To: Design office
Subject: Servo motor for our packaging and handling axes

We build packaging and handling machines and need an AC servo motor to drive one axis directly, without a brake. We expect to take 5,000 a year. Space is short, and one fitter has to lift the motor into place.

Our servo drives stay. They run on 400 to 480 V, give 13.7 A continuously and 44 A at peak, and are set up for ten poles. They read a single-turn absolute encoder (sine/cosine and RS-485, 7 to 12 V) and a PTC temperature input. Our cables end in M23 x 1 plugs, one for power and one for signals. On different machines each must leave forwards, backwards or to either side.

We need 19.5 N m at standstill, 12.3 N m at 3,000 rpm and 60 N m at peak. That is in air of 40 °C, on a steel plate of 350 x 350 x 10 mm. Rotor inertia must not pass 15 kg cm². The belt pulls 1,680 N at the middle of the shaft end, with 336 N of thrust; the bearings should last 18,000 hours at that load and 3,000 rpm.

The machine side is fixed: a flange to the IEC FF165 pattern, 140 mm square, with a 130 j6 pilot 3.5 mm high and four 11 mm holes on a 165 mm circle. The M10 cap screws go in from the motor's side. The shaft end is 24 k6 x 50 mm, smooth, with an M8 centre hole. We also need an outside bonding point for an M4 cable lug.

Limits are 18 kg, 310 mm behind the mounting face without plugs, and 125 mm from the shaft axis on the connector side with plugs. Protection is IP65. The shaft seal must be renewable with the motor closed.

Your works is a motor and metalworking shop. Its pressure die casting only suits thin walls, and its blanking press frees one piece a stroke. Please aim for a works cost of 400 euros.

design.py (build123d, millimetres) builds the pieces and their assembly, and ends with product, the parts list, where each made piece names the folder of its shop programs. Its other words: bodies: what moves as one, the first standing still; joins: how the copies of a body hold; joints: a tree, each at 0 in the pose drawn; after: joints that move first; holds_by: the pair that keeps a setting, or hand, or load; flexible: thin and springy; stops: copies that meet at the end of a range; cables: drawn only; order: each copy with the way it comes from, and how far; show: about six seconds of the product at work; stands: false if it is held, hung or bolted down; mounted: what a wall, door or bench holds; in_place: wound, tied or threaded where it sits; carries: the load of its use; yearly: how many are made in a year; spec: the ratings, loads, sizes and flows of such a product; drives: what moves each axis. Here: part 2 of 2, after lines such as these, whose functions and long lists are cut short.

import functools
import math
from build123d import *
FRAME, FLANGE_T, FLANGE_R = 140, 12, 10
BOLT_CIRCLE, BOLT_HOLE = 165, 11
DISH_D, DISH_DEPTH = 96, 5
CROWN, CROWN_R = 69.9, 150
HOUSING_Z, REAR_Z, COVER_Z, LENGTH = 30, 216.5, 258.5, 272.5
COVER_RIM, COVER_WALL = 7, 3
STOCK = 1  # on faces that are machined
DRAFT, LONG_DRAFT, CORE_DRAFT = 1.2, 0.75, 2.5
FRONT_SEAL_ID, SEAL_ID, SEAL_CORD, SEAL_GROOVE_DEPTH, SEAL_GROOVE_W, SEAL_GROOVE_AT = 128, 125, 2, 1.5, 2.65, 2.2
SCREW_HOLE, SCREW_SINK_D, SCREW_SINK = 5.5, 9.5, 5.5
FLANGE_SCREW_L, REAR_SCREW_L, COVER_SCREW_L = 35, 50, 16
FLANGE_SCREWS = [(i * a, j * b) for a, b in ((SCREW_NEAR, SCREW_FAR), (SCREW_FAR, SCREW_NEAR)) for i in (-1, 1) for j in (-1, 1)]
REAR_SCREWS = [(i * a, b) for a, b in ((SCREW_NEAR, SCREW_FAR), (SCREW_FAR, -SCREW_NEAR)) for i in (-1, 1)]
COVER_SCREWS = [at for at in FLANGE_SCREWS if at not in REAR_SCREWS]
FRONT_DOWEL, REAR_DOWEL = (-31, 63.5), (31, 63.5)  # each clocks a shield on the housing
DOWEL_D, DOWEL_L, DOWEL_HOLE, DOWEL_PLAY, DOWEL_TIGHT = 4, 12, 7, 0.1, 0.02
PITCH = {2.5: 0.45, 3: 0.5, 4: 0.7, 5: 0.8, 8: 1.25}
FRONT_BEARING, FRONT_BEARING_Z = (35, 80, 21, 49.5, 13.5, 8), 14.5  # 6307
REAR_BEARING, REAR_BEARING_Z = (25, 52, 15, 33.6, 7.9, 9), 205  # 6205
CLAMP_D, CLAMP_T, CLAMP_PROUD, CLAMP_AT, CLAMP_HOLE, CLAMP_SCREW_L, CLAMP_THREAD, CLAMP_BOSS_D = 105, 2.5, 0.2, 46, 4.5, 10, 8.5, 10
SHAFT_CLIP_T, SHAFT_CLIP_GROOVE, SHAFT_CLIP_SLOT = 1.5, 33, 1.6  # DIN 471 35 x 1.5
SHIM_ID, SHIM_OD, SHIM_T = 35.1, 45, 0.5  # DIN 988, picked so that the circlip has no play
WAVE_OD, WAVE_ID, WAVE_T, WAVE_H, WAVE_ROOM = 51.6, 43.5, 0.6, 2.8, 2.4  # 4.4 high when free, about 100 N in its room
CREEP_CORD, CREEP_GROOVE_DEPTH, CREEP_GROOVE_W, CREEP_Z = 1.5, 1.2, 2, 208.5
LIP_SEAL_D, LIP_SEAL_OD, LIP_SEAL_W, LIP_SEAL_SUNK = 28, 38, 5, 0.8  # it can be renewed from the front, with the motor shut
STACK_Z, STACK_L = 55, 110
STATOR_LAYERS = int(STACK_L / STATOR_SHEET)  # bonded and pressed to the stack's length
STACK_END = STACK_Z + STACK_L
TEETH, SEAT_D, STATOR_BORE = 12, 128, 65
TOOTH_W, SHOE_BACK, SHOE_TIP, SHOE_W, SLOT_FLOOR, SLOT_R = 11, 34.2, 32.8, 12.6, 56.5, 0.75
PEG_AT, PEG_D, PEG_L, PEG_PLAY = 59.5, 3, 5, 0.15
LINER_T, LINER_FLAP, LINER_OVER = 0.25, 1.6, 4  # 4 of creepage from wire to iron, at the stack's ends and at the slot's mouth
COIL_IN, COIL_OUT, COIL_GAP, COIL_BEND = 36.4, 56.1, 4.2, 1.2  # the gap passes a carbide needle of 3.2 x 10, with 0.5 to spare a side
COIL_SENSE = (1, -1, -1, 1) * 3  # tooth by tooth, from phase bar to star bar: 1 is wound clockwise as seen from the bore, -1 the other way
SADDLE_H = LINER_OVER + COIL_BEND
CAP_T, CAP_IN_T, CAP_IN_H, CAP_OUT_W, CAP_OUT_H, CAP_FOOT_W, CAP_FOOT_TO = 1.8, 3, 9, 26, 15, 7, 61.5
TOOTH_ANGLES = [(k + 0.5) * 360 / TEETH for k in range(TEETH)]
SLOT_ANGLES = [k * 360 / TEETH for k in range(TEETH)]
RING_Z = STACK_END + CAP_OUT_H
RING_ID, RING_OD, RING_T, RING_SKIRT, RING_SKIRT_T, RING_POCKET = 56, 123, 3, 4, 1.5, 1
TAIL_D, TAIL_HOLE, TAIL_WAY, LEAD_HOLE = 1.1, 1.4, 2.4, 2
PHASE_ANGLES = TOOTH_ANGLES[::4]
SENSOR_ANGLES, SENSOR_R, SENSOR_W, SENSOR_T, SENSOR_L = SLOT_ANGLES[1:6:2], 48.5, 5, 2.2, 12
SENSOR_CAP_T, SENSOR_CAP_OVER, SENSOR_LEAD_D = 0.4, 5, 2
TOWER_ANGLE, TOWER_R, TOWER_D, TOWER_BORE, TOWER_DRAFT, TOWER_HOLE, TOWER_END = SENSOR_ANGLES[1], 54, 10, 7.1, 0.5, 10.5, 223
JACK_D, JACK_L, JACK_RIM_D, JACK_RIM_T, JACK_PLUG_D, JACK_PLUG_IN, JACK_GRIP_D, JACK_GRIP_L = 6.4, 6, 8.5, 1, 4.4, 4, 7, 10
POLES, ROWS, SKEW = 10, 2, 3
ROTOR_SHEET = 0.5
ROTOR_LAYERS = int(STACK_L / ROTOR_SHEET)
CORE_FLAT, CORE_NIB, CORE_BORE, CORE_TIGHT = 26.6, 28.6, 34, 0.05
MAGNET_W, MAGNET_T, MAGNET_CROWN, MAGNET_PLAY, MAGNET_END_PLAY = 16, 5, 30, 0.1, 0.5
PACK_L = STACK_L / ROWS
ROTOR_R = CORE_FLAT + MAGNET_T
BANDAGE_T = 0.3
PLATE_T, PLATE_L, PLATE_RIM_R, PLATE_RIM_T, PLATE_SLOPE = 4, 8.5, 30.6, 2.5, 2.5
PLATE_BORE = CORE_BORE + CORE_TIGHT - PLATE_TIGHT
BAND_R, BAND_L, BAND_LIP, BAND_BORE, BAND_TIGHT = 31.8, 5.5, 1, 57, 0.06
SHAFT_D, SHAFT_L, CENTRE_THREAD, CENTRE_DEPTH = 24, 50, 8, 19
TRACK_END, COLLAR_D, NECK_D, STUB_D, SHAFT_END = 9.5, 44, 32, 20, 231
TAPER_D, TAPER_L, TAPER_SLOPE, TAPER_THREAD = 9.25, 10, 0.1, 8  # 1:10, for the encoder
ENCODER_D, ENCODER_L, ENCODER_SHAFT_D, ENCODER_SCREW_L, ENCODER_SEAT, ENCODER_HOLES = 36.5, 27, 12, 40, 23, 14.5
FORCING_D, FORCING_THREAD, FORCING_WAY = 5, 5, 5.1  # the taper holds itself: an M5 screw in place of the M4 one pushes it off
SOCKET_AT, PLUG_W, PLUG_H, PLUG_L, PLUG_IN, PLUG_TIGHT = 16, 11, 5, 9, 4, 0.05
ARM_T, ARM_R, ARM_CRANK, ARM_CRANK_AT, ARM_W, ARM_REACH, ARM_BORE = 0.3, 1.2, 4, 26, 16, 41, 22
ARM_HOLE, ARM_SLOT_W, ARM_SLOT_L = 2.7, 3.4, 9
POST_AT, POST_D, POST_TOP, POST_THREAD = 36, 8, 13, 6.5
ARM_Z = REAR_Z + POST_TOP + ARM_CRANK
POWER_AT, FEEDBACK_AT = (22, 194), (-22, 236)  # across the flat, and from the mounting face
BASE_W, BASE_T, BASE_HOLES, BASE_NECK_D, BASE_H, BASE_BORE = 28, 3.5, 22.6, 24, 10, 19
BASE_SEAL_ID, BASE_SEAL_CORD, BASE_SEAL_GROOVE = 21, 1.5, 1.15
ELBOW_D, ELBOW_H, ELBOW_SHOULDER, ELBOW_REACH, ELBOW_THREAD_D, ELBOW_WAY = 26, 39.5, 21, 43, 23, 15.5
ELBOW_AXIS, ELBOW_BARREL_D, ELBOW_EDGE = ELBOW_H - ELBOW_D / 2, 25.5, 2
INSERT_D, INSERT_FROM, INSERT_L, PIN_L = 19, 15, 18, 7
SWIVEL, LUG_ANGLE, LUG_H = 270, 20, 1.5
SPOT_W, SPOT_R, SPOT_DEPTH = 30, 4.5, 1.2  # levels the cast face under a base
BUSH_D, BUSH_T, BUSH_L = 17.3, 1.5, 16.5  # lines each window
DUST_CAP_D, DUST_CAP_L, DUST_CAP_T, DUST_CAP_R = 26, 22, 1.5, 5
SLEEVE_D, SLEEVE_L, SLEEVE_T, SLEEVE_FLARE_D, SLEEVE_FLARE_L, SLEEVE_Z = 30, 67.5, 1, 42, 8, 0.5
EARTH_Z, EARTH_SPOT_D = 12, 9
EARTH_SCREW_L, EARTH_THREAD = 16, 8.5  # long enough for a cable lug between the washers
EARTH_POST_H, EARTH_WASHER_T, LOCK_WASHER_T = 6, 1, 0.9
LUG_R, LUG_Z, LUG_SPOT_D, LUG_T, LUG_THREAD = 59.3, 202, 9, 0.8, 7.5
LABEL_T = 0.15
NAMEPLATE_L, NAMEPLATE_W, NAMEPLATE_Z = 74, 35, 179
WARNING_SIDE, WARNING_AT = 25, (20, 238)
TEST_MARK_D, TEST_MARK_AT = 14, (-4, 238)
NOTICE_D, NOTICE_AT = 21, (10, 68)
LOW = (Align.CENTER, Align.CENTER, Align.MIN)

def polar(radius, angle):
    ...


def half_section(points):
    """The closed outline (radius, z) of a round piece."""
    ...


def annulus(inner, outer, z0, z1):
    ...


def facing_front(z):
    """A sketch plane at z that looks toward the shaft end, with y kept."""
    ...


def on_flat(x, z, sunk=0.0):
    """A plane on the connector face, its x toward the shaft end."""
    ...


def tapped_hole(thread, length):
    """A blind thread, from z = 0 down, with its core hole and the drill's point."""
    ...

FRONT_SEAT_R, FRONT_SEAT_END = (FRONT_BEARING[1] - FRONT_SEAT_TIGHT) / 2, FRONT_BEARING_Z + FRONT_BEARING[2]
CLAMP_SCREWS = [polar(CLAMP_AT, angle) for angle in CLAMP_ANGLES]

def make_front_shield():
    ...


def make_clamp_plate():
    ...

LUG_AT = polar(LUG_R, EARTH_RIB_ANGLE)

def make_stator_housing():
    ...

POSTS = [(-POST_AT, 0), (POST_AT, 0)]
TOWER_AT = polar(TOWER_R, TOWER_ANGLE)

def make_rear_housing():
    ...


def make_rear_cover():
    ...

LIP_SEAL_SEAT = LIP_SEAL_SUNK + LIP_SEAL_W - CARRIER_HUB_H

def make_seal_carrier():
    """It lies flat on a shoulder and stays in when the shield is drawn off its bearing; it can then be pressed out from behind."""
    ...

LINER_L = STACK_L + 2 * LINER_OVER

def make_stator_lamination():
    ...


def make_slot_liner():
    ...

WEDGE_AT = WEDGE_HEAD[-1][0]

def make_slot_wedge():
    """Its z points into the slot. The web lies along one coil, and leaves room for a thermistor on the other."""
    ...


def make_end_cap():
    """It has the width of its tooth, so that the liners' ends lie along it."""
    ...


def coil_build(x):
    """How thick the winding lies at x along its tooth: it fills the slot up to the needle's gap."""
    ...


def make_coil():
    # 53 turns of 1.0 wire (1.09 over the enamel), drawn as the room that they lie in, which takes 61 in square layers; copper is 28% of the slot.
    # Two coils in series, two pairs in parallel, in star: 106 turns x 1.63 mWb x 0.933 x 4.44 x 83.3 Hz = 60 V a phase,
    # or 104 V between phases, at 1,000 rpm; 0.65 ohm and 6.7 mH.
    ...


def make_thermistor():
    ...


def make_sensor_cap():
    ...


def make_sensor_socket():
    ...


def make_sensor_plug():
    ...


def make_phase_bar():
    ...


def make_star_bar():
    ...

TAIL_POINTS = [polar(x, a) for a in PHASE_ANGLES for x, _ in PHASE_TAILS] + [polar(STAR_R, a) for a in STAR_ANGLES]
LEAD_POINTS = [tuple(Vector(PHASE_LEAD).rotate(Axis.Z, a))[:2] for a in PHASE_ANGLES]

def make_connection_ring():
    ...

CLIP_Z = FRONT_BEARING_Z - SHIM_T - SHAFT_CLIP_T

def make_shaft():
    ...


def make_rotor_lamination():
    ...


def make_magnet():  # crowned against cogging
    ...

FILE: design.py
PLATE_OUTSIDE = [(PLATE_RIM_R - 0.5, PLATE_L), (PLATE_RIM_R, PLATE_L - 0.5), (PLATE_RIM_R, PLATE_SLOPE), (ROTOR_R, 0.5), (ROTOR_R, 0)]
PLATE_INSIDE = [(PLATE_RIM_R - PLATE_RIM_T, PLATE_L), (PLATE_RIM_R - PLATE_RIM_T, PLATE_T), (PLATE_BORE / 2 + 0.3, PLATE_T), (PLATE_BORE / 2, PLATE_T - 0.3), (PLATE_BORE / 2, 0)]


def make_end_plate():
    with BuildPart() as plate:
        revolve(half_section(PLATE_OUTSIDE + PLATE_INSIDE[::-1]), Axis.Z)
    return plate.part


def make_bandage():
    end = [(r, z + STACK_L / 2) for r, z in [(PLATE_RIM_R, PLATE_L - 1), *PLATE_OUTSIDE[2:4]]]
    inside = end + [(r, -z) for r, z in reversed(end)]
    with BuildPart() as bandage:
        revolve(half_section(inside + [(r + BANDAGE_T, z) for r, z in reversed(inside)]), Axis.Z)
    return bandage.part


BAND_GRIP_R = PLATE_RIM_R + BANDAGE_T - BAND_TIGHT / 2
BAND_OUTSIDE = [(BAND_R, -BAND_L), (BAND_R, BAND_LIP)]
BAND_INSIDE = [(BAND_GRIP_R + 0.3, -BAND_L), (BAND_GRIP_R, 0.8 - BAND_L), (BAND_GRIP_R, 0), (BAND_BORE / 2, 0), (BAND_BORE / 2, BAND_LIP)]


def make_bandage_ring():
    with BuildPart() as ring:
        revolve(half_section(BAND_OUTSIDE + BAND_INSIDE[::-1]), Axis.Z)
    return ring.part


# ---------------------------------------------------------------- encoder

def torque_arm_plan(reach, slots_at):
    with BuildSketch() as plan:
        Circle(ENCODER_D / 2)
        RectangleRounded(2 * reach, ARM_W, 2)
        Circle(ARM_BORE / 2, mode=Mode.SUBTRACT)
        with GridLocations(0, 2 * ENCODER_HOLES, 1, 2):
            Circle(ARM_HOLE / 2, mode=Mode.SUBTRACT)
        with GridLocations(2 * slots_at, 0, 2, 1):
            SlotOverall(ARM_SLOT_L, ARM_SLOT_W, rotation=90, mode=Mode.SUBTRACT)  # to set the commutation angle
    return plan.sketch


def make_torque_arm():
    with BuildPart() as arm:
        with BuildSketch(Plane.XZ):
            with BuildLine():
                wing = [(ARM_CRANK_AT, ARM_T / 2), (ARM_CRANK_AT, ARM_T / 2 - ARM_CRANK), (ARM_REACH + 1, ARM_T / 2 - ARM_CRANK)]
                FilletPolyline(*[(-x, z) for x, z in reversed(wing)], *wing, radius=ARM_R + ARM_T / 2)
                offset(amount=ARM_T / 2)
            make_face()
        extrude(amount=ENCODER_D, both=True)
        extrude(torque_arm_plan(ARM_REACH, POST_AT), 2 * ARM_CRANK, both=True, mode=Mode.INTERSECT)
    return arm.part


def plug_outline(play):
    with BuildSketch(Plane((0, ENCODER_D / 2 - PLUG_IN, SOCKET_AT), (-1, 0, 0), (0, 1, 0))) as outline:
        Rectangle(PLUG_W + play, PLUG_H + play)
        with Locations((PLUG_W / 4, PLUG_H / 2)):
            Rectangle(1.5 + play, 1.6 + play)  # the key
    return outline.sketch


def make_encoder_body():
    with BuildPart() as body:
        Cylinder(ENCODER_D / 2, ENCODER_L, align=LOW)
        chamfer(body.edges().group_by(Axis.Z)[-1], 1.5)
        revolve(annulus(ENCODER_D / 2 - 0.4, ENCODER_D, 9, 10), Axis.Z, mode=Mode.SUBTRACT)
        Hole(ENCODER_SHAFT_D / 2 + 0.03)
        extrude(plug_outline(0), PLUG_L, mode=Mode.SUBTRACT)
        with Locations(facing_front(0)), GridLocations(0, 2 * ENCODER_HOLES, 1, 2):
            add(tapped_hole(2.5, 6), mode=Mode.SUBTRACT)
    return body.part


def make_encoder_shaft():
    with BuildPart() as shaft:
        revolve(half_section([(0, -TAPER_L), (TAPER_D / 2 - TAPER_SLOPE * TAPER_L / 2, -TAPER_L), (TAPER_D / 2, 0), (TAPER_D / 2, 1), (ENCODER_SHAFT_D / 2, 1),
                              (ENCODER_SHAFT_D / 2, ENCODER_SEAT), (0, ENCODER_SEAT)]), Axis.Z)
        with Locations((0, 0, ENCODER_SEAT)):
            CounterBoreHole(FORCING_D / 2, FORCING_WAY / 2, ENCODER_SEAT + TAPER_L - FORCING_THREAD)
    return shaft.part


def make_encoder_plug():
    with BuildPart() as plug:
        extrude(plug_outline(PLUG_TIGHT), PLUG_L)
    return plug.part


# ---------------------------------------------------------------- connectors

def neck_slice(start, z):
    """The section of the swivel's track, at an angle round the neck."""
    return Rot(0, 0, start) * annulus(BASE_BORE / 2 - 0.2, BASE_NECK_D / 2 - 1, z, BASE_H)


def make_connector_base():
    with BuildPart() as base:
        with BuildSketch():
            RectangleRounded(BASE_W, BASE_W, 2.7)
        extrude(amount=BASE_T)
        Cylinder(BASE_NECK_D / 2, BASE_H, align=LOW)
        Hole(BASE_BORE / 2)
        with GridLocations(BASE_HOLES, BASE_HOLES, 2, 2):
            Hole(1.6)
        revolve(annulus(BASE_SEAL_ID / 2, BASE_SEAL_ID / 2 + 2, 0, BASE_SEAL_GROOVE), Axis.Z, mode=Mode.SUBTRACT)
        # the elbow's lug runs in this track and stops at its ends
        revolve(neck_slice(-LUG_ANGLE / 2, BASE_H - LUG_H - 0.2), Axis.Z, SWIVEL + LUG_ANGLE, mode=Mode.SUBTRACT)
    return base.part


def make_connector_elbow():
    r, along = ELBOW_D / 2, Plane.YZ.shift_origin((0, 0, ELBOW_AXIS))
    with BuildPart() as elbow:
        # an upright barrel with a flat lid, and a second one that leaves it sideways
        with Locations((0, 0, BASE_H)):
            Cylinder(r, ELBOW_H - BASE_H, align=LOW)
        fillet(elbow.edges().group_by(Axis.Z)[-1], ELBOW_EDGE)
        with BuildSketch(along):
            Circle(ELBOW_BARREL_D / 2)
        extrude(amount=ELBOW_SHOULDER)
        with BuildSketch(along.offset(ELBOW_SHOULDER)):
            Circle(ELBOW_THREAD_D / 2)
        extrude(amount=ELBOW_REACH - ELBOW_SHOULDER)
        # the spigot in the base with its lug, and the ways for the insert and the leads
        with Locations((0, 0, 0.5)):
            Cylinder(BASE_BORE / 2 - 0.03, BASE_H - 0.5, align=LOW)
        revolve(Rot(0, 0, 180 - LUG_ANGLE / 2) * annulus(BASE_BORE / 2 - 0.5, BASE_NECK_D / 2 - 1.2, BASE_H - LUG_H, BASE_H), Axis.Z, LUG_ANGLE)
        Cylinder(ELBOW_WAY / 2, ELBOW_AXIS + ELBOW_WAY / 2 + 0.5, align=LOW, mode=Mode.SUBTRACT)
        for start, d in ((0, ELBOW_WAY - 0.5), (INSERT_FROM, INSERT_D)):
            with BuildSketch(along.offset(start)):
                Circle(d / 2)
            extrude(amount=ELBOW_REACH, mode=Mode.SUBTRACT)
    return elbow.part


def contact_insert(pins):
    """A contact carrier with its pins: (how many, on which radius, how thick, from which angle)."""
    with BuildPart() as insert:
        Cylinder(INSERT_D / 2, INSERT_L, align=LOW)
        chamfer(insert.edges().group_by(Axis.Z)[0], 0.5)
        for count, radius, d, start in pins:
            with Locations((0, 0, INSERT_L)), PolarLocations(radius, count, start):
                Cylinder(d / 2, PIN_L, align=LOW)
    return insert.part


def make_power_insert():
    return contact_insert([(4, 4, 2, 45), (4, 7, 1, 0)])


def make_feedback_insert():
    return contact_insert([(9, 6.3, 1, 0), (3, 2.3, 1, 0)])


def make_dust_cap():
    with BuildPart() as cap:
        Cylinder(DUST_CAP_D / 2, DUST_CAP_L, align=LOW)
        fillet(cap.edges().group_by(Axis.Z)[-1], DUST_CAP_R)
        Cylinder(ELBOW_THREAD_D / 2 - 0.03, DUST_CAP_L - 2 * DUST_CAP_T, align=LOW, mode=Mode.SUBTRACT)
    return cap.part


def make_shaft_sleeve():
    r, flare = SLEEVE_D / 2, SLEEVE_FLARE_D / 2
    with BuildPart() as sleeve:
        for wall, mode in ((0, Mode.ADD), (SLEEVE_T, Mode.SUBTRACT)):
            with BuildSketch(Plane.XZ) as section:
                Polygon((0, 0), (flare - wall, 0), (r - wall, SLEEVE_FLARE_L), (r - wall, SLEEVE_L - wall), (0, SLEEVE_L - wall), align=None)
                fillet([v for v in section.vertices() if v.X > 0 and v.Y > 0], 6 - wall)
            revolve(axis=Axis.Z, mode=mode)
        # six ribs grip the shaft
        grip = half_section([(r - SLEEVE_T / 2, SLEEVE_FLARE_L + 1), (SHAFT_D / 2 - 0.04, SLEEVE_FLARE_L + 6), (SHAFT_D / 2 - 0.04, SLEEVE_Z + SHAFT_L),
                             (r - SLEEVE_T / 2, SLEEVE_Z + SHAFT_L)])
        for angle in range(0, 360, 60):
            revolve(Rot(0, 0, angle) * grip, Axis.Z, 20)
    return sleeve.part


# ---------------------------------------------------------------- labels

def crowned_label(outline):
    """A film that lies on a crowned side, x along the motor."""
    with BuildPart() as label:
        with BuildSketch(Plane.YZ), Locations((0, -CROWN_R)):
            Circle(CROWN_R + LABEL_T)
            Circle(CROWN_R, mode=Mode.SUBTRACT)
        extrude(amount=NAMEPLATE_L, both=True)
        extrude(outline, 5, both=True, mode=Mode.INTERSECT)
    return label.part


def make_nameplate():
    with BuildSketch() as outline:
        RectangleRounded(NAMEPLATE_L, NAMEPLATE_W, 1.5)
    return crowned_label(outline.sketch)


def make_warning_label():
    with BuildSketch() as outline:
        RegularPolygon(WARNING_SIDE / math.sqrt(3), 3, rotation=90)
        fillet(outline.vertices(), 1)
    return crowned_label(outline.sketch)


def make_test_mark():
    with BuildSketch() as outline:
        Circle(TEST_MARK_D / 2)
    return crowned_label(outline.sketch)


def make_notice_label():
    with BuildPart() as label:
        Cylinder(NOTICE_D / 2, LABEL_T, align=LOW)
    return label.part


# ---------------------------------------------------------------- standard parts

@functools.cache
def make_cap_screw(d, length):
    head, key = {2.5: (4.5, 2), 3: (5.5, 2.5), 4: (7, 3), 5: (8.5, 4)}[d]
    with BuildPart() as screw:
        revolve(half_section([(0, -length), (0.38 * d, -length), (d / 2, 0.12 * d - length), (d / 2, 0), (head / 2, 0), (head / 2, 0.9 * d), (head / 2 - 0.08 * d, d), (0, d)]), Axis.Z)
        with BuildSketch(Plane.XY.offset(d)):
            RegularPolygon(key / 2, 6, major_radius=False)
        extrude(amount=-0.55 * d, mode=Mode.SUBTRACT)
    return screw.part


def make_washer(bore, outside, thickness):
    with BuildPart() as washer:
        revolve(annulus(bore / 2, outside / 2, 0, thickness), Axis.Z)
    return washer.part


def make_lock_washer():
    with BuildPart() as washer:
        add(make_washer(4.1, 7.6, LOCK_WASHER_T))
        Box(5, 0.6, 3, align=(Align.MIN, Align.CENTER, Align.CENTER), mode=Mode.SUBTRACT)
    return washer.part


def make_dowel(d, length):
    with BuildPart() as dowel:
        Cylinder(d / 2, length, align=LOW)
        chamfer(dowel.edges().filter_by(GeomType.CIRCLE), d / 10)
    return dowel.part


def make_o_ring(bore, cord):
    with BuildPart() as ring:
        Torus((bore + cord) / 2, cord / 2)
    return ring.part


def make_inner_ring(bore, outside, width, rim, ball, balls):
    """With the balls."""
    with BuildPart() as ring:
        revolve(annulus(bore / 2, rim / 2, 0, width), Axis.Z)
        chamfer(ring.edges().filter_by(GeomType.CIRCLE).group_by(SortBy.RADIUS)[0], 0.8)
        with Locations((0, 0, width / 2)), PolarLocations((bore + outside) / 4, balls, 10):
            Sphere(ball / 2)
    return ring.part


def make_outer_ring(bore, outside, width, rim, ball, balls):
    """With its raceway and the two seals."""
    land = (outside + bore - rim) / 2
    with BuildPart() as ring:
        revolve(annulus(land, outside / 2, 0, width), Axis.Z)
        chamfer(ring.edges().filter_by(GeomType.CIRCLE).group_by(SortBy.RADIUS)[-1], 0.8)
        for z in (0.3, width - 1.3):
            revolve(annulus(rim / 2 + 0.03, land, z, z + 1), Axis.Z)
        with Locations((0, 0, width / 2)):
            Torus((bore + outside) / 4, ball / 2 + 0.03, mode=Mode.SUBTRACT)
    return ring.part


def make_shaft_circlip():
    inner, lug, back, gap, wide = SHAFT_CLIP_GROOVE / 2, 5.6, 3.9, 5, 5
    across = (gap + wide) / 2
    with BuildPart() as ring:
        with BuildSketch() as flat:
            with Locations((0, 0.2 * back)):
                Circle(inner + 0.8 * back)
            with Locations((-across, -0.6 * inner), (across, -0.6 * inner)):
                Rectangle(wide, inner + lug, align=(Align.CENTER, Align.MAX))
            Circle(inner + lug, mode=Mode.INTERSECT)
            Circle(inner, mode=Mode.SUBTRACT)
            Rectangle(gap, inner + 2 * lug, align=(Align.CENTER, Align.MAX), mode=Mode.SUBTRACT)
            fillet(flat.vertices(), 0.15 * back)
            down = math.sqrt((inner + lug - 2.5) ** 2 - across**2)
            with Locations((-across, -down), (across, -down)):
                Circle(1.25, mode=Mode.SUBTRACT)
        extrude(amount=SHAFT_CLIP_T)
    return ring.part


def make_wave_spring():
    wave = (WAVE_H - WAVE_T) / 2
    rims = [Edge.make_spline([(*polar(d / 2, a), wave + polar(wave, 3 * a)[0]) for a in range(0, 360, 10)], periodic=True) for d in (WAVE_ID, WAVE_OD)]
    with BuildPart() as spring:
        extrude(Face.make_surface_from_curves(*rims), amount=WAVE_T, dir=(0, 0, 1))
    return spring.part


def make_shaft_seal():
    """Its open side, with the sprung lip, lies at +z and faces out of the motor. Grease is packed between its two lips."""
    r, h, w = LIP_SEAL_D / 2, (LIP_SEAL_OD - LIP_SEAL_D) / 2, LIP_SEAL_W
    case = [(0.93, 0), (1, 0.1), (1, 0.9), (0.93, 1), (0.76, 1), (0.72, 0.95), (0.72, 0.28)]
    lip = [(0.3, 0.28), (0.25, 0.42), (0.3, 0.56), (0.3, 0.76), (0.36, 0.8), (0.36, 0.88), (0.3, 0.95), (0.23, 0.95), (-0.04, 0.72), (0.205, 0.28)]
    second_lip = [(0.21, 0.19), (-0.02, 0.1), (-0.02, 0.04), (0.22, 0)]
    with BuildPart() as seal:
        revolve(half_section([(r + a * h, b * w) for a, b in case] + [(r + a * w, b * w) for a, b in lip + second_lip]), Axis.Z)
        with Locations((0, 0, 0.66 * w)):
            Torus(r + 0.34 * w, 0.07 * w)  # the garter spring
    return seal.part


def make_ring_terminal():
    with BuildPart() as terminal:
        with BuildSketch():
            Circle(4.25)
            Rectangle(7.6, 3.4, align=(Align.MIN, Align.CENTER))
            Circle(2.15, mode=Mode.SUBTRACT)
        extrude(amount=LUG_T)
        with BuildSketch(Plane.YZ.offset(7)), Locations((0, 2)):
            Circle(2)
            Circle(1.2, mode=Mode.SUBTRACT)
        extrude(amount=5)
    return terminal.part


# ---------------------------------------------------------------- assembly

MOTOR = Plane((0, 0, FRAME / 2), (0, 0, -1), (0, 1, 0)).location


def at(z, x=0.0, y=0.0, turn=0.0):
    """A place in the motor, its z toward the rear."""
    return MOTOR * Pos(x, y, z) * Rot(0, 0, turn)


def flipped(z, x=0.0, y=0.0, turn=0.0):
    """A place in the motor, its z toward the shaft end."""
    return at(z, x, y, turn) * Rot(180, 0, 0)


def on_crown(y, z, inset=0.0, lean=0.0):
    """A place on the upper side, y from its middle toward the connectors."""
    side = Plane((CROWN_R - CROWN + inset, 0, z), (0, 0, 1), (-1, 0, 0)).location
    return MOTOR * side * Rot(-math.degrees(math.asin(y / CROWN_R)), 0, 0) * Pos(0, 0, CROWN_R) * Rot(0, -lean, 0)


def on_rear_crown(y, z):
    return on_crown(y, z, (COVER_Z + STOCK - z) * math.tan(math.radians(LONG_DRAFT)), LONG_DRAFT)


POWER = MOTOR * on_flat(*POWER_AT).location
FEEDBACK = MOTOR * on_flat(*FEEDBACK_AT, SPOT_DEPTH).location
EARTH = MOTOR * on_flat(0, EARTH_Z, SPOT_DEPTH).location
MOUTH = Pos(0, 0, ELBOW_AXIS) * Rot(0, 90, 0)
LUG = at(LUG_Z, *LUG_AT, turn=180)
TOWER = at(TOWER_END, *TOWER_AT)
SENSOR_PLACES = [at(STACK_END - SENSOR_L, turn=a) * Pos(SENSOR_R, (COIL_GAP - SENSOR_T) / 2 - SENSOR_CAP_T) for a in SENSOR_ANGLES]
ENCODER = at(ARM_Z + ARM_T)
BASE_SCREWS = [Pos(i * BASE_HOLES / 2, j * BASE_HOLES / 2, BASE_T) for i in (-1, 1) for j in (-1, 1)]
MAGNET_PLACES = [(row, row * SKEW + k * 360 / POLES) for row in range(ROWS) for k in range(POLES)]
GROOVE_MIDDLE = SEAL_GROOVE_AT + SEAL_GROOVE_W / 2

if __name__ == "__main__":
    stator_sheet, rotor_sheet, liner, end_cap, coil = make_stator_lamination(), make_rotor_lamination(), make_slot_liner(), make_end_cap(), make_coil()
    magnet, end_plate, band, phase_bar, wedge = make_magnet(), make_end_plate(), make_bandage_ring(), make_phase_bar(), make_slot_wedge()
    base, elbow, dust_cap, dowel = make_connector_base(), make_connector_elbow(), make_dust_cap(), make_dowel(DOWEL_D, DOWEL_L)
    housing_seal, base_seal = make_o_ring(SEAL_ID, SEAL_CORD), make_o_ring(BASE_SEAL_ID, BASE_SEAL_CORD)
    earth_washer, arm_washer, lock_washer = make_washer(4.3, 12, EARTH_WASHER_T), make_washer(3.2, 7, 0.5), make_lock_washer()
    assembly = Compound(children=[
        at(0) * make_front_shield(),  # Front shield-1
        at(HOUSING_Z) * make_stator_housing(),  # Stator housing-1
        at(REAR_Z) * make_rear_housing(),  # Rear housing-1
        at(COVER_Z) * make_rear_cover(),  # Rear cover-1
        at(DISH_DEPTH) * make_seal_carrier(),  # Seal carrier-1
        flipped(DISH_DEPTH + LIP_SEAL_SEAT) * make_shaft_seal(),  # Shaft seal-1
        at(HOUSING_Z + GROOVE_MIDDLE) * make_o_ring(FRONT_SEAL_ID, SEAL_CORD),  # Front seal-1
        *[at(z - GROOVE_MIDDLE) * housing_seal for z in (REAR_Z, COVER_Z)],  # Housing seal
        *[at(z - DOWEL_L / 2, *xy) * dowel for z, xy in ((HOUSING_Z, FRONT_DOWEL), (REAR_Z, REAR_DOWEL))],  # Dowel
        *[flipped(SCREW_SINK, *xy) * make_cap_screw(5, FLANGE_SCREW_L) for xy in FLANGE_SCREWS],  # Flange screw
        *[at(COVER_Z - SCREW_SINK, *xy) * make_cap_screw(5, REAR_SCREW_L) for xy in REAR_SCREWS],  # Rear screw
        *[at(COVER_Z + COVER_RIM, *xy) * make_cap_screw(5, COVER_SCREW_L) for xy in COVER_SCREWS],  # Cover screw
        *[at(STACK_Z + k * STACK_L / STATOR_LAYERS) * stator_sheet for k in range(STATOR_LAYERS)],  # Stator lamination
        *[at(STACK_Z - LINER_OVER, turn=a) * liner for a in SLOT_ANGLES],  # Slot liner
        *[place for a in TOOTH_ANGLES for place in (flipped(STACK_Z, turn=a) * end_cap, at(STACK_END, turn=a) * end_cap)],  # End cap
        *[at(STACK_Z + STACK_L / 2, turn=a) * coil for a, sense in zip(TOOTH_ANGLES, COIL_SENSE) if sense > 0],  # Coil
        *[at(STACK_Z + STACK_L / 2, turn=a) * coil for a, sense in zip(TOOTH_ANGLES, COIL_SENSE) if sense < 0],  # Reverse coil
        *[at(STACK_Z + STACK_L / 2, turn=a) * Plane.YZ.offset(WEDGE_AT).location * wedge for a in SLOT_ANGLES],  # Slot wedge
        *[place * make_thermistor() for place in SENSOR_PLACES],  # Thermistor
        *[place * make_sensor_cap() for place in SENSOR_PLACES],  # Sensor cap
        TOWER * make_sensor_socket(),  # Sensor socket-1
        TOWER * Pos(0, 0, JACK_RIM_T) * make_sensor_plug(),  # Sensor plug-1
        at(RING_Z) * make_connection_ring(),  # Connection ring-1
        *[at(RING_Z + RING_T - RING_POCKET, turn=a) * phase_bar for a in PHASE_ANGLES],  # Phase bar
        at(RING_Z + RING_T - RING_POCKET) * make_star_bar(),  # Star bar-1
        at(0) * make_shaft(),  # Shaft-1
        *[(at(STACK_Z + k * ROTOR_SHEET) if k < ROTOR_LAYERS // ROWS else flipped(STACK_Z + (k + 1) * ROTOR_SHEET, turn=SKEW)) * rotor_sheet for k in range(ROTOR_LAYERS)],  # Rotor lamination
        *[at(STACK_Z + row * PACK_L + MAGNET_END_PLAY / 2, *polar(CORE_FLAT, a), turn=a) * magnet for row, a in MAGNET_PLACES],  # Magnet
        *[place * end_plate for place in (flipped(STACK_Z), at(STACK_END))],  # Rotor end plate
        at(STACK_Z + STACK_L / 2) * make_bandage(),  # Bandage-1
        *[place * band for place in (flipped(STACK_Z - PLATE_L), at(STACK_END + PLATE_L))],  # Bandage ring
        at(FRONT_BEARING_Z) * make_inner_ring(*FRONT_BEARING),  # Front bearing inner ring-1
        at(FRONT_BEARING_Z) * make_outer_ring(*FRONT_BEARING),  # Front bearing outer ring-1
        at(REAR_BEARING_Z) * make_inner_ring(*REAR_BEARING),  # Rear bearing inner ring-1
        at(REAR_BEARING_Z) * make_outer_ring(*REAR_BEARING),  # Rear bearing outer ring-1
        at(FRONT_BEARING_Z - SHIM_T) * make_washer(SHIM_ID, SHIM_OD, SHIM_T),  # Shim ring-1
        at(CLIP_Z) * make_shaft_circlip(),  # Shaft circlip-1
        at(FRONT_SEAT_END) * make_clamp_plate(),  # Clamp plate-1
        *[at(FRONT_SEAT_END + CLAMP_T, *xy) * make_cap_screw(4, CLAMP_SCREW_L) for xy in CLAMP_SCREWS],  # Clamp screw
        at(CREEP_Z) * make_o_ring(REAR_BEARING[1], CREEP_CORD),  # Bearing O-ring-1
        at(REAR_BEARING_Z + REAR_BEARING[2] - (WAVE_H - WAVE_ROOM) / 2) * make_wave_spring(),  # Wave spring-1
        ENCODER * make_encoder_body(),  # Encoder body-1
        at(SHAFT_END) * make_encoder_shaft(),  # Encoder shaft-1
        at(SHAFT_END + ENCODER_SEAT) * make_cap_screw(4, ENCODER_SCREW_L),  # Encoder screw-1
        ENCODER * make_encoder_plug(),  # Encoder plug-1
        at(ARM_Z) * make_torque_arm(),  # Torque arm-1
        *[flipped(ARM_Z, 0, y) * make_cap_screw(2.5, 5) for y in (-ENCODER_HOLES, ENCODER_HOLES)],  # Arm screw
        *[at(REAR_Z + POST_TOP + ARM_T, *xy) * arm_washer for xy in POSTS],  # Wing washer
        *[at(REAR_Z + POST_TOP + ARM_T + 0.5, *xy) * make_cap_screw(3, 6) for xy in POSTS],  # Wing screw
        LUG * make_ring_terminal(),  # Earth lug-1
        *[place * lock_washer for place in (LUG * Pos(0, 0, LUG_T), EARTH * Pos(0, 0, EARTH_POST_H + 2 * EARTH_WASHER_T))],  # Lock washer
        LUG * Pos(0, 0, LUG_T + LOCK_WASHER_T) * make_cap_screw(4, 8),  # Earth lug screw-1
        EARTH * make_washer(4.3, 8, EARTH_POST_H),  # Earth post-1
        *[EARTH * Pos(0, 0, EARTH_POST_H + k * EARTH_WASHER_T) * earth_washer for k in range(2)],  # Earth washer
        EARTH * Pos(0, 0, EARTH_POST_H + 2 * EARTH_WASHER_T + LOCK_WASHER_T) * make_cap_screw(4, EARTH_SCREW_L),  # Earth screw-1
        *[place * base for place in (POWER, FEEDBACK * Rot(0, 0, 90))],  # Connector base
        *[place * elbow for place in (POWER, FEEDBACK)],  # Connector elbow
        *[place * Pos(0, 0, BASE_SEAL_GROOVE / 2) * base_seal for place in (POWER, FEEDBACK)],  # Connector seal
        *[place * Pos(0, 0, -BUSH_L) * make_washer(BUSH_D - 2 * BUSH_T, BUSH_D, BUSH_L) for place in (POWER, FEEDBACK)],  # Window bush
        *[place * corner * make_cap_screw(3, 8) for place in (POWER, FEEDBACK) for corner in BASE_SCREWS],  # Connector screw
        POWER * MOUTH * Pos(0, 0, INSERT_FROM) * make_power_insert(),  # Power insert-1
        FEEDBACK * MOUTH * Pos(0, 0, INSERT_FROM) * make_feedback_insert(),  # Feedback insert-1
        *[place * MOUTH * Pos(0, 0, ELBOW_REACH - DUST_CAP_L + 2 * DUST_CAP_T) * dust_cap for place in (POWER, FEEDBACK)],  # Dust cap
        flipped(SLEEVE_Z) * make_shaft_sleeve(),  # Shaft sleeve-1
        on_crown(0, NAMEPLATE_Z) * make_nameplate(),  # Nameplate-1
        on_rear_crown(*WARNING_AT) * make_warning_label(),  # Warning label-1
        on_rear_crown(*TEST_MARK_AT) * make_test_mark(),  # Test mark-1
        MOTOR * on_flat(*NOTICE_AT).location * make_notice_label(),  # Notice label-1
    ])


# ---------------------------------------------------------------- the product

FRONT, REAR, SIDE, UP = [0, -1, 0], [0, 1, 0], [-1, 0, 0], [0, 0, 1]


def point(place, x=0.0, y=0.0, z=0.0):
    return [round(v, 2) for v in (place * Pos(x, y, z)).position]


def heading(place, x, y, z):
    return [round(v, 3) for v in ((place * Pos(x, y, z)).position - place.position).normalized()]


def outward(angle):
    return heading(MOTOR, *polar(1, angle), 0)


def copies(piece, count):
    return [f"{piece}-{k + 1}" for k in range(count)]


def made(folder, material, finish):
    return {"folder": folder, "material": material, "finish": finish}


def bought(name, material, finish, grams, **more):
    return {"bought": name, "material": material, "finish": finish, "grams": grams, **more}


def thread(d, length, start, way):
    return {"male": False, "d": d, "pitch": PITCH[d], "from": list(start), "to": list(Vector(start) + Vector(way) * length)}


def put(names, way, travel):
    return {"put": names if isinstance(names, list) else [names], "from": way, "travel": travel}


def stacked(sheets):
    return [{"put": sheets[:1]}, *[put(sheet, REAR, 1) for sheet in sheets[1:]]]


def connector_steps(k, insert):
    """The insert comes with its leads crimped on, and they are fed in from the elbow's mouth."""
    # base and elbow come as one unit, and the elbow is swung aside to reach the two screws under it
    return [put(f"Window bush-{k}", SIDE, 20), put(f"Connector seal-{k}", SIDE, 5), put(f"Connector base-{k}", SIDE, 10),
            put(copies("Connector screw", 4 * k)[-4:], SIDE, 20), put(f"Connector elbow-{k}", SIDE, 15), put(insert, FRONT, 32)]


def through(body, place, spot, way):
    return [body, point(place, *spot), heading(place, *way)]


def coil_top(x):
    return STACK_END + SADDLE_H + coil_build(x)


def coil_tail(x, y):
    """From a coil's end, up through the connection ring, into its bar."""
    ends = (coil_top(math.hypot(x, y)), RING_Z + RING_T)
    return {"d": TAIL_D, "finish": "copper", "through": [through("stator", MOTOR, (x, y, z), (0, 0, 1)) for z in ends]}


def coil_link(angle):
    """From one coil of a pair to the other, which is wound the other way."""
    x, half = COIL_IN + 4, 180 / TEETH
    ends = [through("stator", at(0, turn=angle + side * half), (x, -side * TOOTH_W / 2, coil_top(x)), (0, 1, 0)) for side in (-1, 1)]
    return {"d": TAIL_D, "finish": "copper", "through": ends}

def up_the_elbow(body, place, x, y):
    """Through the window and round the bend to the back of the contacts."""
    return [through("stator", place, (x, y, -12), (0, 0, 1)), through(body, place, (x, y, ELBOW_AXIS - INSERT_FROM + 0.5), (0, 0, 1)),
            through(body, place, (INSERT_FROM, y, ELBOW_AXIS - x), (1, 0, 0))]


def sensor_lead(side):
    """A thermistor's twin lead, in glass-silicone sleeving: out of its cap, over the coil ends, and up the tower to the socket."""
    lane = at(STACK_END, turn=SENSOR_ANGLES[1 + side])
    way = [through("stator", SENSOR_PLACES[1 + side], (0, 0, SENSOR_L + z), (0, 0, 1)) for z in (0, SENSOR_CAP_OVER)]
    if side:
        way += [through("stator", lane * Rot(0, 0, -side * a), (SENSOR_R, 0, CAP_OUT_H - 2.5), (out, -side, 0)) for a, out in ((10, 0), (27, 0), (44, 0.2))]
        way += [through("stator", at(STACK_END, *TOWER_AT), (-side * 8, -3, CAP_OUT_H - 2.8), (side, 0.6, 0))]
    in_tower = (-side * 1.6, 0.6) if side else (0, -1.5)
    way += [through("stator", at(z, *TOWER_AT), (*in_tower, 0), (0, 0, 1)) for z in (RING_Z + 4, TOWER_END - JACK_L)]
    return {"d": SENSOR_LEAD_D, "finish": "white plastic", "through": way}


def power_lead(colour, start, way_round, x, y):
    return {"d": 2.8, "finish": f"{colour} plastic", "through": [
        start, *[through("stator", MOTOR, spot, way) for spot, way in way_round], *up_the_elbow("power elbow", POWER, x, y)]}


def on_bar(k):
    return through("stator", MOTOR, (*LEAD_POINTS[k], RING_Z + RING_T), (0, 0, 1))


STATOR_SHEETS, ROTOR_SHEETS = copies("Stator lamination", STATOR_LAYERS), copies("Rotor lamination", ROTOR_LAYERS)
LINERS, WEDGES, CAPS, MAGNETS = copies("Slot liner", TEETH), copies("Slot wedge", TEETH), copies("End cap", 2 * TEETH), copies("Magnet", POLES * ROWS)
COILS = [f"{'Coil' if sense > 0 else 'Reverse coil'}-{COIL_SENSE[:k + 1].count(sense)}" for k, sense in enumerate(COIL_SENSE)]
SENSORS, SENSOR_CAPS = copies("Thermistor", len(SENSOR_ANGLES)), copies("Sensor cap", len(SENSOR_ANGLES))
BARS = [*copies("Phase bar", 3), "Star bar-1"]
FRONT_RINGS = ["Front bearing inner ring-1", "Front bearing outer ring-1"]
REAR_RINGS = ["Rear bearing inner ring-1", "Rear bearing outer ring-1"]
ENCODER_NAME = "optical absolute encoder 36 mm, single turn, 128 sin/cos periods, RS-485, 7 to 12 V 60 mA, 1:10 taper shaft with M5 forcing thread"
CONNECTOR_NAME = "M23 x 1 angled receptacle housing, rotatable 270 deg with friction sleeve, flange 28 x 28, IP67"
FRONT_BEARING_NAME = "deep-groove ball bearing 6307-2RZ C3, 35 x 80 x 21, sealed, non-contact FKM seals, polyurea grease to 150 C"
REAR_BEARING_NAME = "deep-groove ball bearing 6205-2RZ C3, 25 x 52 x 15, sealed, non-contact FKM seals, polyurea grease to 150 C"
WIRE_NAME = "enamelled copper winding wire 1.0 mm, grade 2, class H, 15 m (53 turns), varnished"

product = {
    "name": "AC servo motor, 140 mm flange, 19.5 N m",
    "yearly": 5000,
    "pieces": {
        "Front shield": made("front_shield", "aluminium A356", "aluminium"),
        "Stator housing": made("stator_housing", "aluminium 6063-T6", "black paint"),
        "Rear housing": made("rear_housing", "aluminium A356", "black paint"),
        "Rear cover": made("rear_cover", "aluminium A356", "black paint"),
        "Seal carrier": made("seal_carrier", "aluminium 6061-T6", "black paint"),
        "Clamp plate": made("clamp_plate", "structural steel S355", "zinc steel"),
        "Shaft": made("shaft", "steel C45", "bright steel"),
        "Stator lamination": made("stator_lamination", "electrical steel M270-35A", "steel"),
        "Rotor lamination": made("rotor_lamination", "electrical steel M400-50A", "steel"),
        "Slot liner": {**made("slot_liner", "PET", "white plastic"), "flexible": True},
        "Slot wedge": made("slot_wedge", "PBT-GF30 V0", "#e6dcc0 plastic"),
        "End cap": made("end_cap", "PBT-GF30 V0", "#e6dcc0 plastic"),
        "Connection ring": made("connection_ring", "PBT-GF30 V0", "#e6dcc0 plastic"),
        "Phase bar": made("phase_bar", "copper", "copper"),
        "Star bar": made("star_bar", "copper", "copper"),
        "Rotor end plate": made("rotor_end_plate", "aluminium 6061-T6", "aluminium"),
        "Bandage ring": made("bandage_ring", "stainless steel 304", "stainless steel"),
        "Torque arm": {**made("torque_arm", "stainless spring steel 301", "stainless steel"), "flexible": True},
        "Coil": bought(f"{WIRE_NAME}, wound clockwise", "copper", "copper", 112),
        "Reverse coil": bought(f"{WIRE_NAME}, wound anticlockwise", "copper", "copper", 112),
        "Magnet": bought("sintered NdFeB magnet N42UH, crowned, 54.5 x 16 x 5, nickel plated", "NdFeB", "nickel", 30.7),
        "Bandage": bought("woven glass banding tape, 0.3 thick, set in epoxy", "glass fabric", "#c9c79a plastic", 14, flexible=True),
        "Thermistor": bought("PTC thermistor 130 C, one of a set of three to DIN 44082, flat, 2.5 V, sheath tested at 2.5 kV, leads in 4 kV sleeving", "PBT-GF30", "blue plastic", 0.3),
        "Sensor cap": bought("polyester insulating cap, closed end, wall 0.4, class F, 4 kV", "PET", "white plastic", 0.15),
        "Sensor socket": bought("miniature round socket, 2 poles, keyed, body 6.4, 50 V 1 A", "PA6", "white plastic", 0.4),
        "Sensor plug": bought("miniature round plug, 2 poles, keyed, 50 V 1 A", "PA6", "white plastic", 0.6),
        "Front bearing inner ring": bought(FRONT_BEARING_NAME, "bearing steel 100Cr6", "bright steel", 230),
        "Front bearing outer ring": bought(FRONT_BEARING_NAME, "bearing steel 100Cr6", "bright steel", 230),
        "Rear bearing inner ring": bought(REAR_BEARING_NAME, "bearing steel 100Cr6", "bright steel", 60),
        "Rear bearing outer ring": bought(REAR_BEARING_NAME, "bearing steel 100Cr6", "bright steel", 68),
        "Shaft circlip": bought("shaft circlip DIN 471 35 x 1.5, groove 33 x 1.6", "spring steel", "blackened spring steel", 4.1),
        "Shim ring": bought("shim ring 35 x 45 x 0.5, steel, DIN 988", "steel", "bright steel", 2.5),
        "Bearing O-ring": {"bought": f"ORING {REAR_BEARING[1]}x{CREEP_CORD}", "material": "rubber FKM"},
        "Wave spring": bought("wave spring washer for bearing 6205, 51.6 x 43.5 x 0.6, 100 N", "spring steel", "bright steel", 2.85, flexible=True),
        "Shaft seal": bought("rotary shaft seal 28 x 38 x 5, type AS, FKM, stainless spring, greased between its lips", "rubber FKM", "black rubber", 5),
        "Front seal": {"bought": f"ORING {FRONT_SEAL_ID}x{SEAL_CORD}", "material": "rubber FKM"},
        "Housing seal": {"bought": f"ORING {SEAL_ID}x{SEAL_CORD}", "material": "rubber FKM"},
        "Connector seal": {"bought": f"ORING {BASE_SEAL_ID}x{BASE_SEAL_CORD}", "material": "rubber FKM"},
        "Window bush": bought("silicone tube 15 x 18, cut to 16.5", "silicone", "#b5482a rubber", 1.5),
        "Encoder body": bought(ENCODER_NAME, "aluminium", "aluminium", 50,
                               threads=[thread(2.5, 6, (0, y, 0), (0, 0, 1)) for y in (-ENCODER_HOLES, ENCODER_HOLES)]),
        "Encoder shaft": bought(ENCODER_NAME, "stainless steel", "stainless steel", 20,
                                threads=[thread(FORCING_D, FORCING_THREAD, (0, 0, FORCING_THREAD - TAPER_L), (0, 0, -1))]),
        "Encoder plug": bought("crimp plug, 8 poles, 1.25 pitch, keyed, 50 V 1 A", "PA6", "white plastic", 0.5),
        "Connector base": bought(CONNECTOR_NAME, "zinc", "black paint", 15),
        "Connector elbow": bought(CONNECTOR_NAME, "zinc", "black paint", 85),
        "Power insert": bought("M23 contact insert, 8 poles with crimp pins, 630 V 30 A", "PA6-GF30", "orange plastic", 12),
        "Feedback insert": bought("M23 contact insert, 12 poles with crimp pins, 160 V 7 A", "PA6-GF30", "green plastic", 10),
        "Dust cap": bought("protective cap for M23 thread", "LDPE", "#e3b505 plastic", 3.4),
        "Shaft sleeve": bought("shaft protection sleeve for a 24 mm shaft end", "LDPE", "#d3d75a plastic", 7),
        "Nameplate": bought("self-adhesive polyester label 74 x 35", "PET", "#d5d9db plastic", 0.5),
        "Warning label": bought("self-adhesive polyester label, triangle 25", "PET", "#d9c92e plastic", 0.06),
        "Test mark": bought("self-adhesive polyester label, round 14", "PET", "#d5d9db plastic", 0.03),
        "Notice label": bought("self-adhesive polyester label, round 21", "PET", "#c4566a plastic", 0.07),
        "Earth lug": bought("crimp ring terminal M4, bare, 1.5-2.5 mm2", "copper, tinned", "tin", 0.74),
        "Earth post": bought("round spacer M4 x 6, bore 4.3, outside 8, nickel-plated brass", "brass", "nickel", 1.5),
        "Earth washer": bought("large washer ISO7093 M4, 12 x 1, zinc steel", "steel", "zinc steel", 0.8),
        "Lock washer": bought("spring lock washer M4, DIN 127 B, 4.1 x 7.6 x 0.9", "spring steel", "zinc steel", 0.2),
        "Wing washer": {"bought": "ISO7089 M3"},
        "Dowel": {"bought": f"ISO2338 {DOWEL_D}x{DOWEL_L}"},
        "Clamp screw": {"bought": f"ISO4762 M4x{CLAMP_SCREW_L}"},
        "Flange screw": {"bought": f"ISO4762 M5x{FLANGE_SCREW_L}", "finish": "zinc steel"},
        "Rear screw": {"bought": f"ISO4762 M5x{REAR_SCREW_L}"},
        "Cover screw": {"bought": f"ISO4762 M5x{COVER_SCREW_L}", "finish": "blackened steel"},
        "Connector screw": {"bought": "ISO4762 M3x8", "finish": "blackened steel"},
        "Earth screw": {"bought": f"ISO4762 M4x{EARTH_SCREW_L}", "finish": "zinc steel"},
        "Earth lug screw": {"bought": "ISO4762 M4x8"},
        "Encoder screw": {"bought": f"ISO4762 M4x{ENCODER_SCREW_L}"},
        "Arm screw": {"bought": "ISO4762 M2.5x5"},
        "Wing screw": {"bought": "ISO4762 M3x6"},
    },
    "bodies": {
        "stator": ["Stator housing-1"],
        "rotor": ["Shaft-1", *ROTOR_SHEETS, *MAGNETS, *copies("Rotor end plate", 2), "Bandage-1", *copies("Bandage ring", 2), FRONT_RINGS[0], REAR_RINGS[0],
                  "Shim ring-1", "Shaft circlip-1", "Encoder shaft-1", "Encoder screw-1", "Shaft sleeve-1"],
        "power elbow": ["Connector elbow-1", "Power insert-1", "Dust cap-1"],
        "feedback elbow": ["Connector elbow-2", "Feedback insert-1", "Dust cap-2"],
    },
    "joins": [
        # the laminations carry a bonding varnish; the stacks are shrunk into the housing and pressed onto the shaft
        *[[a, b, "glue"] for stack in (STATOR_SHEETS, ROTOR_SHEETS) for a, b in zip(stack, stack[1:])],
        *[[sheet, "Stator housing-1", "press"] for sheet in STATOR_SHEETS],
        *[[piece, "Shaft-1", "press"] for piece in (*ROTOR_SHEETS, *copies("Rotor end plate", 2), FRONT_RINGS[0], REAR_RINGS[0], "Shaft sleeve-1")],
        # the impregnating resin bonds the winding
        *[[cap, STATOR_SHEETS[-(k % 2)], "glue"] for k, cap in enumerate(CAPS)],
        *[[coil, piece, "glue"] for k, coil in enumerate(COILS) for piece in (LINERS[k], CAPS[2 * k])],
        *[[wedge, liner, "glue"] for wedge, liner in zip(WEDGES, LINERS)],
        *[[cap, piece, "glue"] for cap, sensor, a in zip(SENSOR_CAPS, SENSORS, SENSOR_ANGLES) for piece in (sensor, COILS[round(a * TEETH / 360)])],
        *[["Connection ring-1", piece, "glue"] for piece in (*CAPS[1::2], *BARS, "Sensor socket-1")],
        *[[magnet, ROTOR_SHEETS[ROTOR_LAYERS * (2 * row + 1) // (2 * ROWS)], "glue"] for magnet, (row, _) in zip(MAGNETS, MAGNET_PLACES)],
        *[["Bandage-1", plate, "glue"] for plate in copies("Rotor end plate", 2)],
        # the rings are shrunk onto the wet bandage, and its epoxy bonds them too
        *[[ring, "Bandage-1", "press"] for ring in copies("Bandage ring", 2)],
        # the carrier is pressed in with sealant
        ["Seal carrier-1", "Front shield-1", "press"], ["Shaft seal-1", "Seal carrier-1", "press"],
        ["Window bush-1", "Stator housing-1", "press"], ["Window bush-2", "Rear housing-1", "press"],
        *[[dowel, "Stator housing-1", "press"] for dowel in copies("Dowel", 2)],
        ["Shaft circlip-1", "Shaft-1", "snap"], [FRONT_RINGS[1], "Front shield-1", "press"],
        ["Encoder plug-1", "Encoder body-1", "press"], ["Sensor plug-1", "Sensor socket-1", "press"],
        # each insert latches inside its bought housing
        ["Power insert-1", "Connector elbow-1", "press"], ["Feedback insert-1", "Connector elbow-2", "press"],
        # the two caps and the shaft sleeve only stick on, and are pulled off before use
        ["Dust cap-1", "Connector elbow-1", "press"], ["Dust cap-2", "Connector elbow-2", "press"],
        ["Nameplate-1", "Stator housing-1", "glue"], ["Notice label-1", "Stator housing-1", "glue"],
        ["Warning label-1", "Rear housing-1", "glue"], ["Test mark-1", "Rear housing-1", "glue"],
    ],
    "joints": [
        {"name": "shaft", "type": "hinge", "on": "stator", "moves": "rotor", "at": point(MOTOR), "axis": FRONT},
        {"name": "power swivel", "type": "hinge", "on": "stator", "moves": "power elbow", "at": point(POWER, z=BASE_H / 2), "axis": SIDE,
         "range": [90 - SWIVEL, 90], "after": {"feedback swivel": 90}, "holds_by": ["Connector base-1", "Connector elbow-1"]},
        {"name": "feedback swivel", "type": "hinge", "on": "stator", "moves": "feedback elbow", "at": point(FEEDBACK, z=BASE_H / 2), "axis": SIDE,
         "range": [-90, SWIVEL - 90], "holds_by": ["Connector base-2", "Connector elbow-2"]},
    ],
    "stops": [{"joint": joint, "at": end, "between": [f"Connector base-{k}", f"Connector elbow-{k}"]}
              for k, joint, ends in ((1, "power swivel", (90 - SWIVEL, 90)), (2, "feedback swivel", (-90, SWIVEL - 90))) for end in ends],
    # 19.5 N m can be held for good at standstill (12.5 A), 12.3 at 3,000 rpm; 4,000 rpm at most.
    # With the teeth saturating, 44 A give 61 N m with the magnets at 100 C, and 67 N m cold.
    "drives": [{"joint": "shaft", "by": ["Coil-1", "Magnet-1"], "rated": 19.5, "peak": 60, "speed": 24000, "brake": False}],
    # Supplies, all from the servo drive, which also has the fuses, the current limit, the emergency stop and the safe torque-off:
    #   power: 3 x 400 to 480 V, 13.7 A for good and 44 A at peak; power insert, three leads of 2 mm2 (AWG 14), phase bars, coil pairs, star bar
    #   earth: power insert, a lead of 2 mm2, the lug on the stator housing's rib; a second terminal stands behind the flange
    #   encoder: 7 to 12 V, 60 mA, with sine, cosine and RS-485; feedback insert, a cable of eight cores, encoder plug
    #   thermistor: 2.5 V from the drive's sensor input; feedback insert, a twin lead, sensor plug; the socket sets the three sensors in series
    "cables": [
        power_lead("black", on_bar(0), [((-8.5, 44, 192), (1, -0.15, 0)), ((9, 42, 192), (1, 0, 0)), ((19.8, 53, 192), (0, 1, 0))], 2.2, 2.2),
        power_lead("red", on_bar(1), [((-21, -39, 192), (1, -0.1, 0)), ((0, -39, 192), (1, 0.1, 0)), ((37, 0, 192), (0, 1, 0)), ((24.2, 50, 192), (0, 1, 0))], 2.2, -2.2),
        power_lead("blue", on_bar(2), [((44, 5, 196), (-0.5, 1, 0)), ((24, 30, 196), (-0.6, 1, 0)), ((19.8, 48, 196), (0, 1, 0))], -2.2, 2.2),
        power_lead("#9acd32", through("stator", LUG, (12, 0, 2), (1, 0, 0)), [((24.2, 50, 196.5), (0, 1, -0.1))], -2.2, -2.2),
        {"d": 3.5, "finish": "grey plastic", "through": [
            through("stator", ENCODER, (0, ENCODER_D / 2 - PLUG_IN + PLUG_L, SOCKET_AT), (0, 1, 0)), *up_the_elbow("feedback elbow", FEEDBACK, -2, 0)]},
        {"d": SENSOR_LEAD_D, "finish": "white plastic", "through": [
            through("stator", TOWER, (0, 0, JACK_RIM_T + JACK_GRIP_L), (0, 0, 1)), through("stator", TOWER, (0, -9, 19), (0, -1, 0)),
            through("stator", TOWER, (-11, -20, 14), (-1, 0, -0.3)), through("stator", TOWER, (-22, -8, 11), (0, 1, 0)), *up_the_elbow("feedback elbow", FEEDBACK, 2, 0)]},
        *[sensor_lead(side) for side in (-1, 0, 1)],
        *[coil_tail(x, y) for x, y in TAIL_POINTS],
        *[coil_link(a) for a in SLOT_ANGLES[1::2]],
    ],
    "order": [
        *[{"group": f"sensor {k}", "steps": [{"put": [cap]}, put(sensor, REAR, 20)]} for k, (cap, sensor) in enumerate(zip(SENSOR_CAPS, SENSORS), 1)],
        {"group": "wound stator", "steps": [
            *stacked(STATOR_SHEETS), put(LINERS, REAR, LINER_L + 5), put(CAPS[0::2], FRONT, PEG_L + 1), put(CAPS[1::2], REAR, PEG_L + 1),
            # The wedges go in from the front, as the links of the coil pairs cross six slots at the rear.
            {"put": COILS, "in_place": "wound"}, put(WEDGES, FRONT, LINER_L + 15), *[put(f"@sensor {k + 1}", REAR, 30) for k in range(len(SENSORS))],
            put("Connection ring-1", REAR, 10), put(BARS, REAR, 50), put("Sensor socket-1", REAR, 10)]},
        {"group": "front pack", "steps": stacked(ROTOR_SHEETS[:ROTOR_LAYERS // ROWS])}, {"group": "rear pack", "steps": stacked(ROTOR_SHEETS[ROTOR_LAYERS // ROWS:])},
        {"group": "rotor", "steps": [
            {"put": ["Shaft-1"]}, put("Rotor end plate-1", REAR, 200), put("@front pack", REAR, 185), put("@rear pack", REAR, 130),
            put("Rotor end plate-2", REAR, 80), *[put(magnet, outward(a), 10) for magnet, (_, a) in zip(MAGNETS, MAGNET_PLACES)],
            {"put": ["Bandage-1"], "in_place": "wound"}, put("Bandage ring-1", FRONT, 100), put("Bandage ring-2", REAR, 80), put(REAR_RINGS, REAR, 30)]},
        {"group": "shield", "steps": [
            {"put": ["Front shield-1"]}, put(FRONT_RINGS, REAR, 30), put("Clamp plate-1", REAR, 10), put(copies("Clamp screw", 4), REAR, 15), put("Front seal-1", REAR, 10),
            put("@rotor", REAR, 100), put("Shim ring-1", FRONT, 70), put("Shaft circlip-1", FRONT, 70)]},
        {"group": "bearing wall", "steps": [
            {"put": ["Rear housing-1"]}, put("Housing seal-1", FRONT, 15), put("Wave spring-1", FRONT, 25), put("Bearing O-ring-1", FRONT, 10), *connector_steps(2, "Feedback insert-1")]},
        {"group": "seal", "steps": [{"put": ["Seal carrier-1"]}, put("Shaft seal-1", FRONT, 10)]},
        {"group": "encoder", "steps": [{"put": ["Encoder body-1", "Encoder shaft-1"]}, put("Torque arm-1", FRONT, 20), put(copies("Arm screw", 2), FRONT, 15)]},
        {"group": "cover", "steps": [{"put": ["Rear cover-1"]}, put("Housing seal-2", FRONT, 10)]},
        {"put": ["Stator housing-1"]}, put("@wound stator", FRONT, 200), put("Dowel-1", FRONT, 10), put("Dowel-2", REAR, 10),
        # With the rear still open, the power leads are soldered to the bars and the earth lug is screwed down. No power lead crosses a housing joint.
        *connector_steps(1, "Power insert-1"), put("Earth lug-1", REAR, 20), put("Lock washer-1", REAR, 20), put("Earth lug screw-1", REAR, 25),
        put("@bearing wall", REAR, 35), put(copies("Rear screw", 4), REAR, 60),
        # The rotor goes in between the two centres of a press, which bear the magnets' pull: one stands in the shaft's centre hole,
        # and the other reaches through the rear hub into its taper.
        put("@shield", FRONT, 210), put(copies("Flange screw", 8), FRONT, 45), put("@seal", FRONT, 70),
        put("@encoder", REAR, 45), put("Encoder screw-1", REAR, 50), put(copies("Wing washer", 2), REAR, 35), put(copies("Wing screw", 2), REAR, 40),
        {"put": ["Encoder plug-1"], "path": [[-8, 0, 0], [0, 20, 0]]},
        put("Sensor plug-1", REAR, 40), put("@cover", REAR, 15), put(copies("Cover screw", 4), REAR, 25),
        put("Earth post-1", SIDE, 5), put("Earth washer-1", SIDE, 5), put("Earth washer-2", SIDE, 5), put("Lock washer-2", SIDE, 5), put("Earth screw-1", SIDE, 20),
        put(["Nameplate-1", "Warning label-1", "Test mark-1"], UP, 5), put("Notice label-1", SIDE, 5),
        put(copies("Dust cap", 2), FRONT, 25), put("Shaft sleeve-1", FRONT, 60),
    ],
    "show": [
        {"move": {"feedback swivel": 90, "power swivel": -90}, "seconds": 1},
        {"move": {"shaft": 90}, "seconds": 0.5}, {"move": {"shaft": -90}, "seconds": 0.7},
        {"move": {"shaft": 1440}, "seconds": 2.8, "steady": True},
        {"move": {"feedback swivel": 0, "power swivel": 0}, "seconds": 1},
    ],
    "carries": [{"on": ["Shaft-1"], "newtons": 1680}],
    "stands": False,
    "mounted": ["Front shield-1"],
    "spec": {
        "grams": 16300, "size": [FRAME + ELBOW_H, None, FRAME], "volts": 400, "watts": 3900, "ip": 65,
        "mates": [["Front shield-1", f"PCD {BOLT_CIRCLE}"], ["Shaft-1", "M8"]],
        "loads": [{"on": "Shaft-1", "newtons": 1680, "way": [0, 0, -1], "at": point(MOTOR, z=-SHAFT_L / 2)}, {"joint": "shaft", "newton_metres": 60}],
    },
}
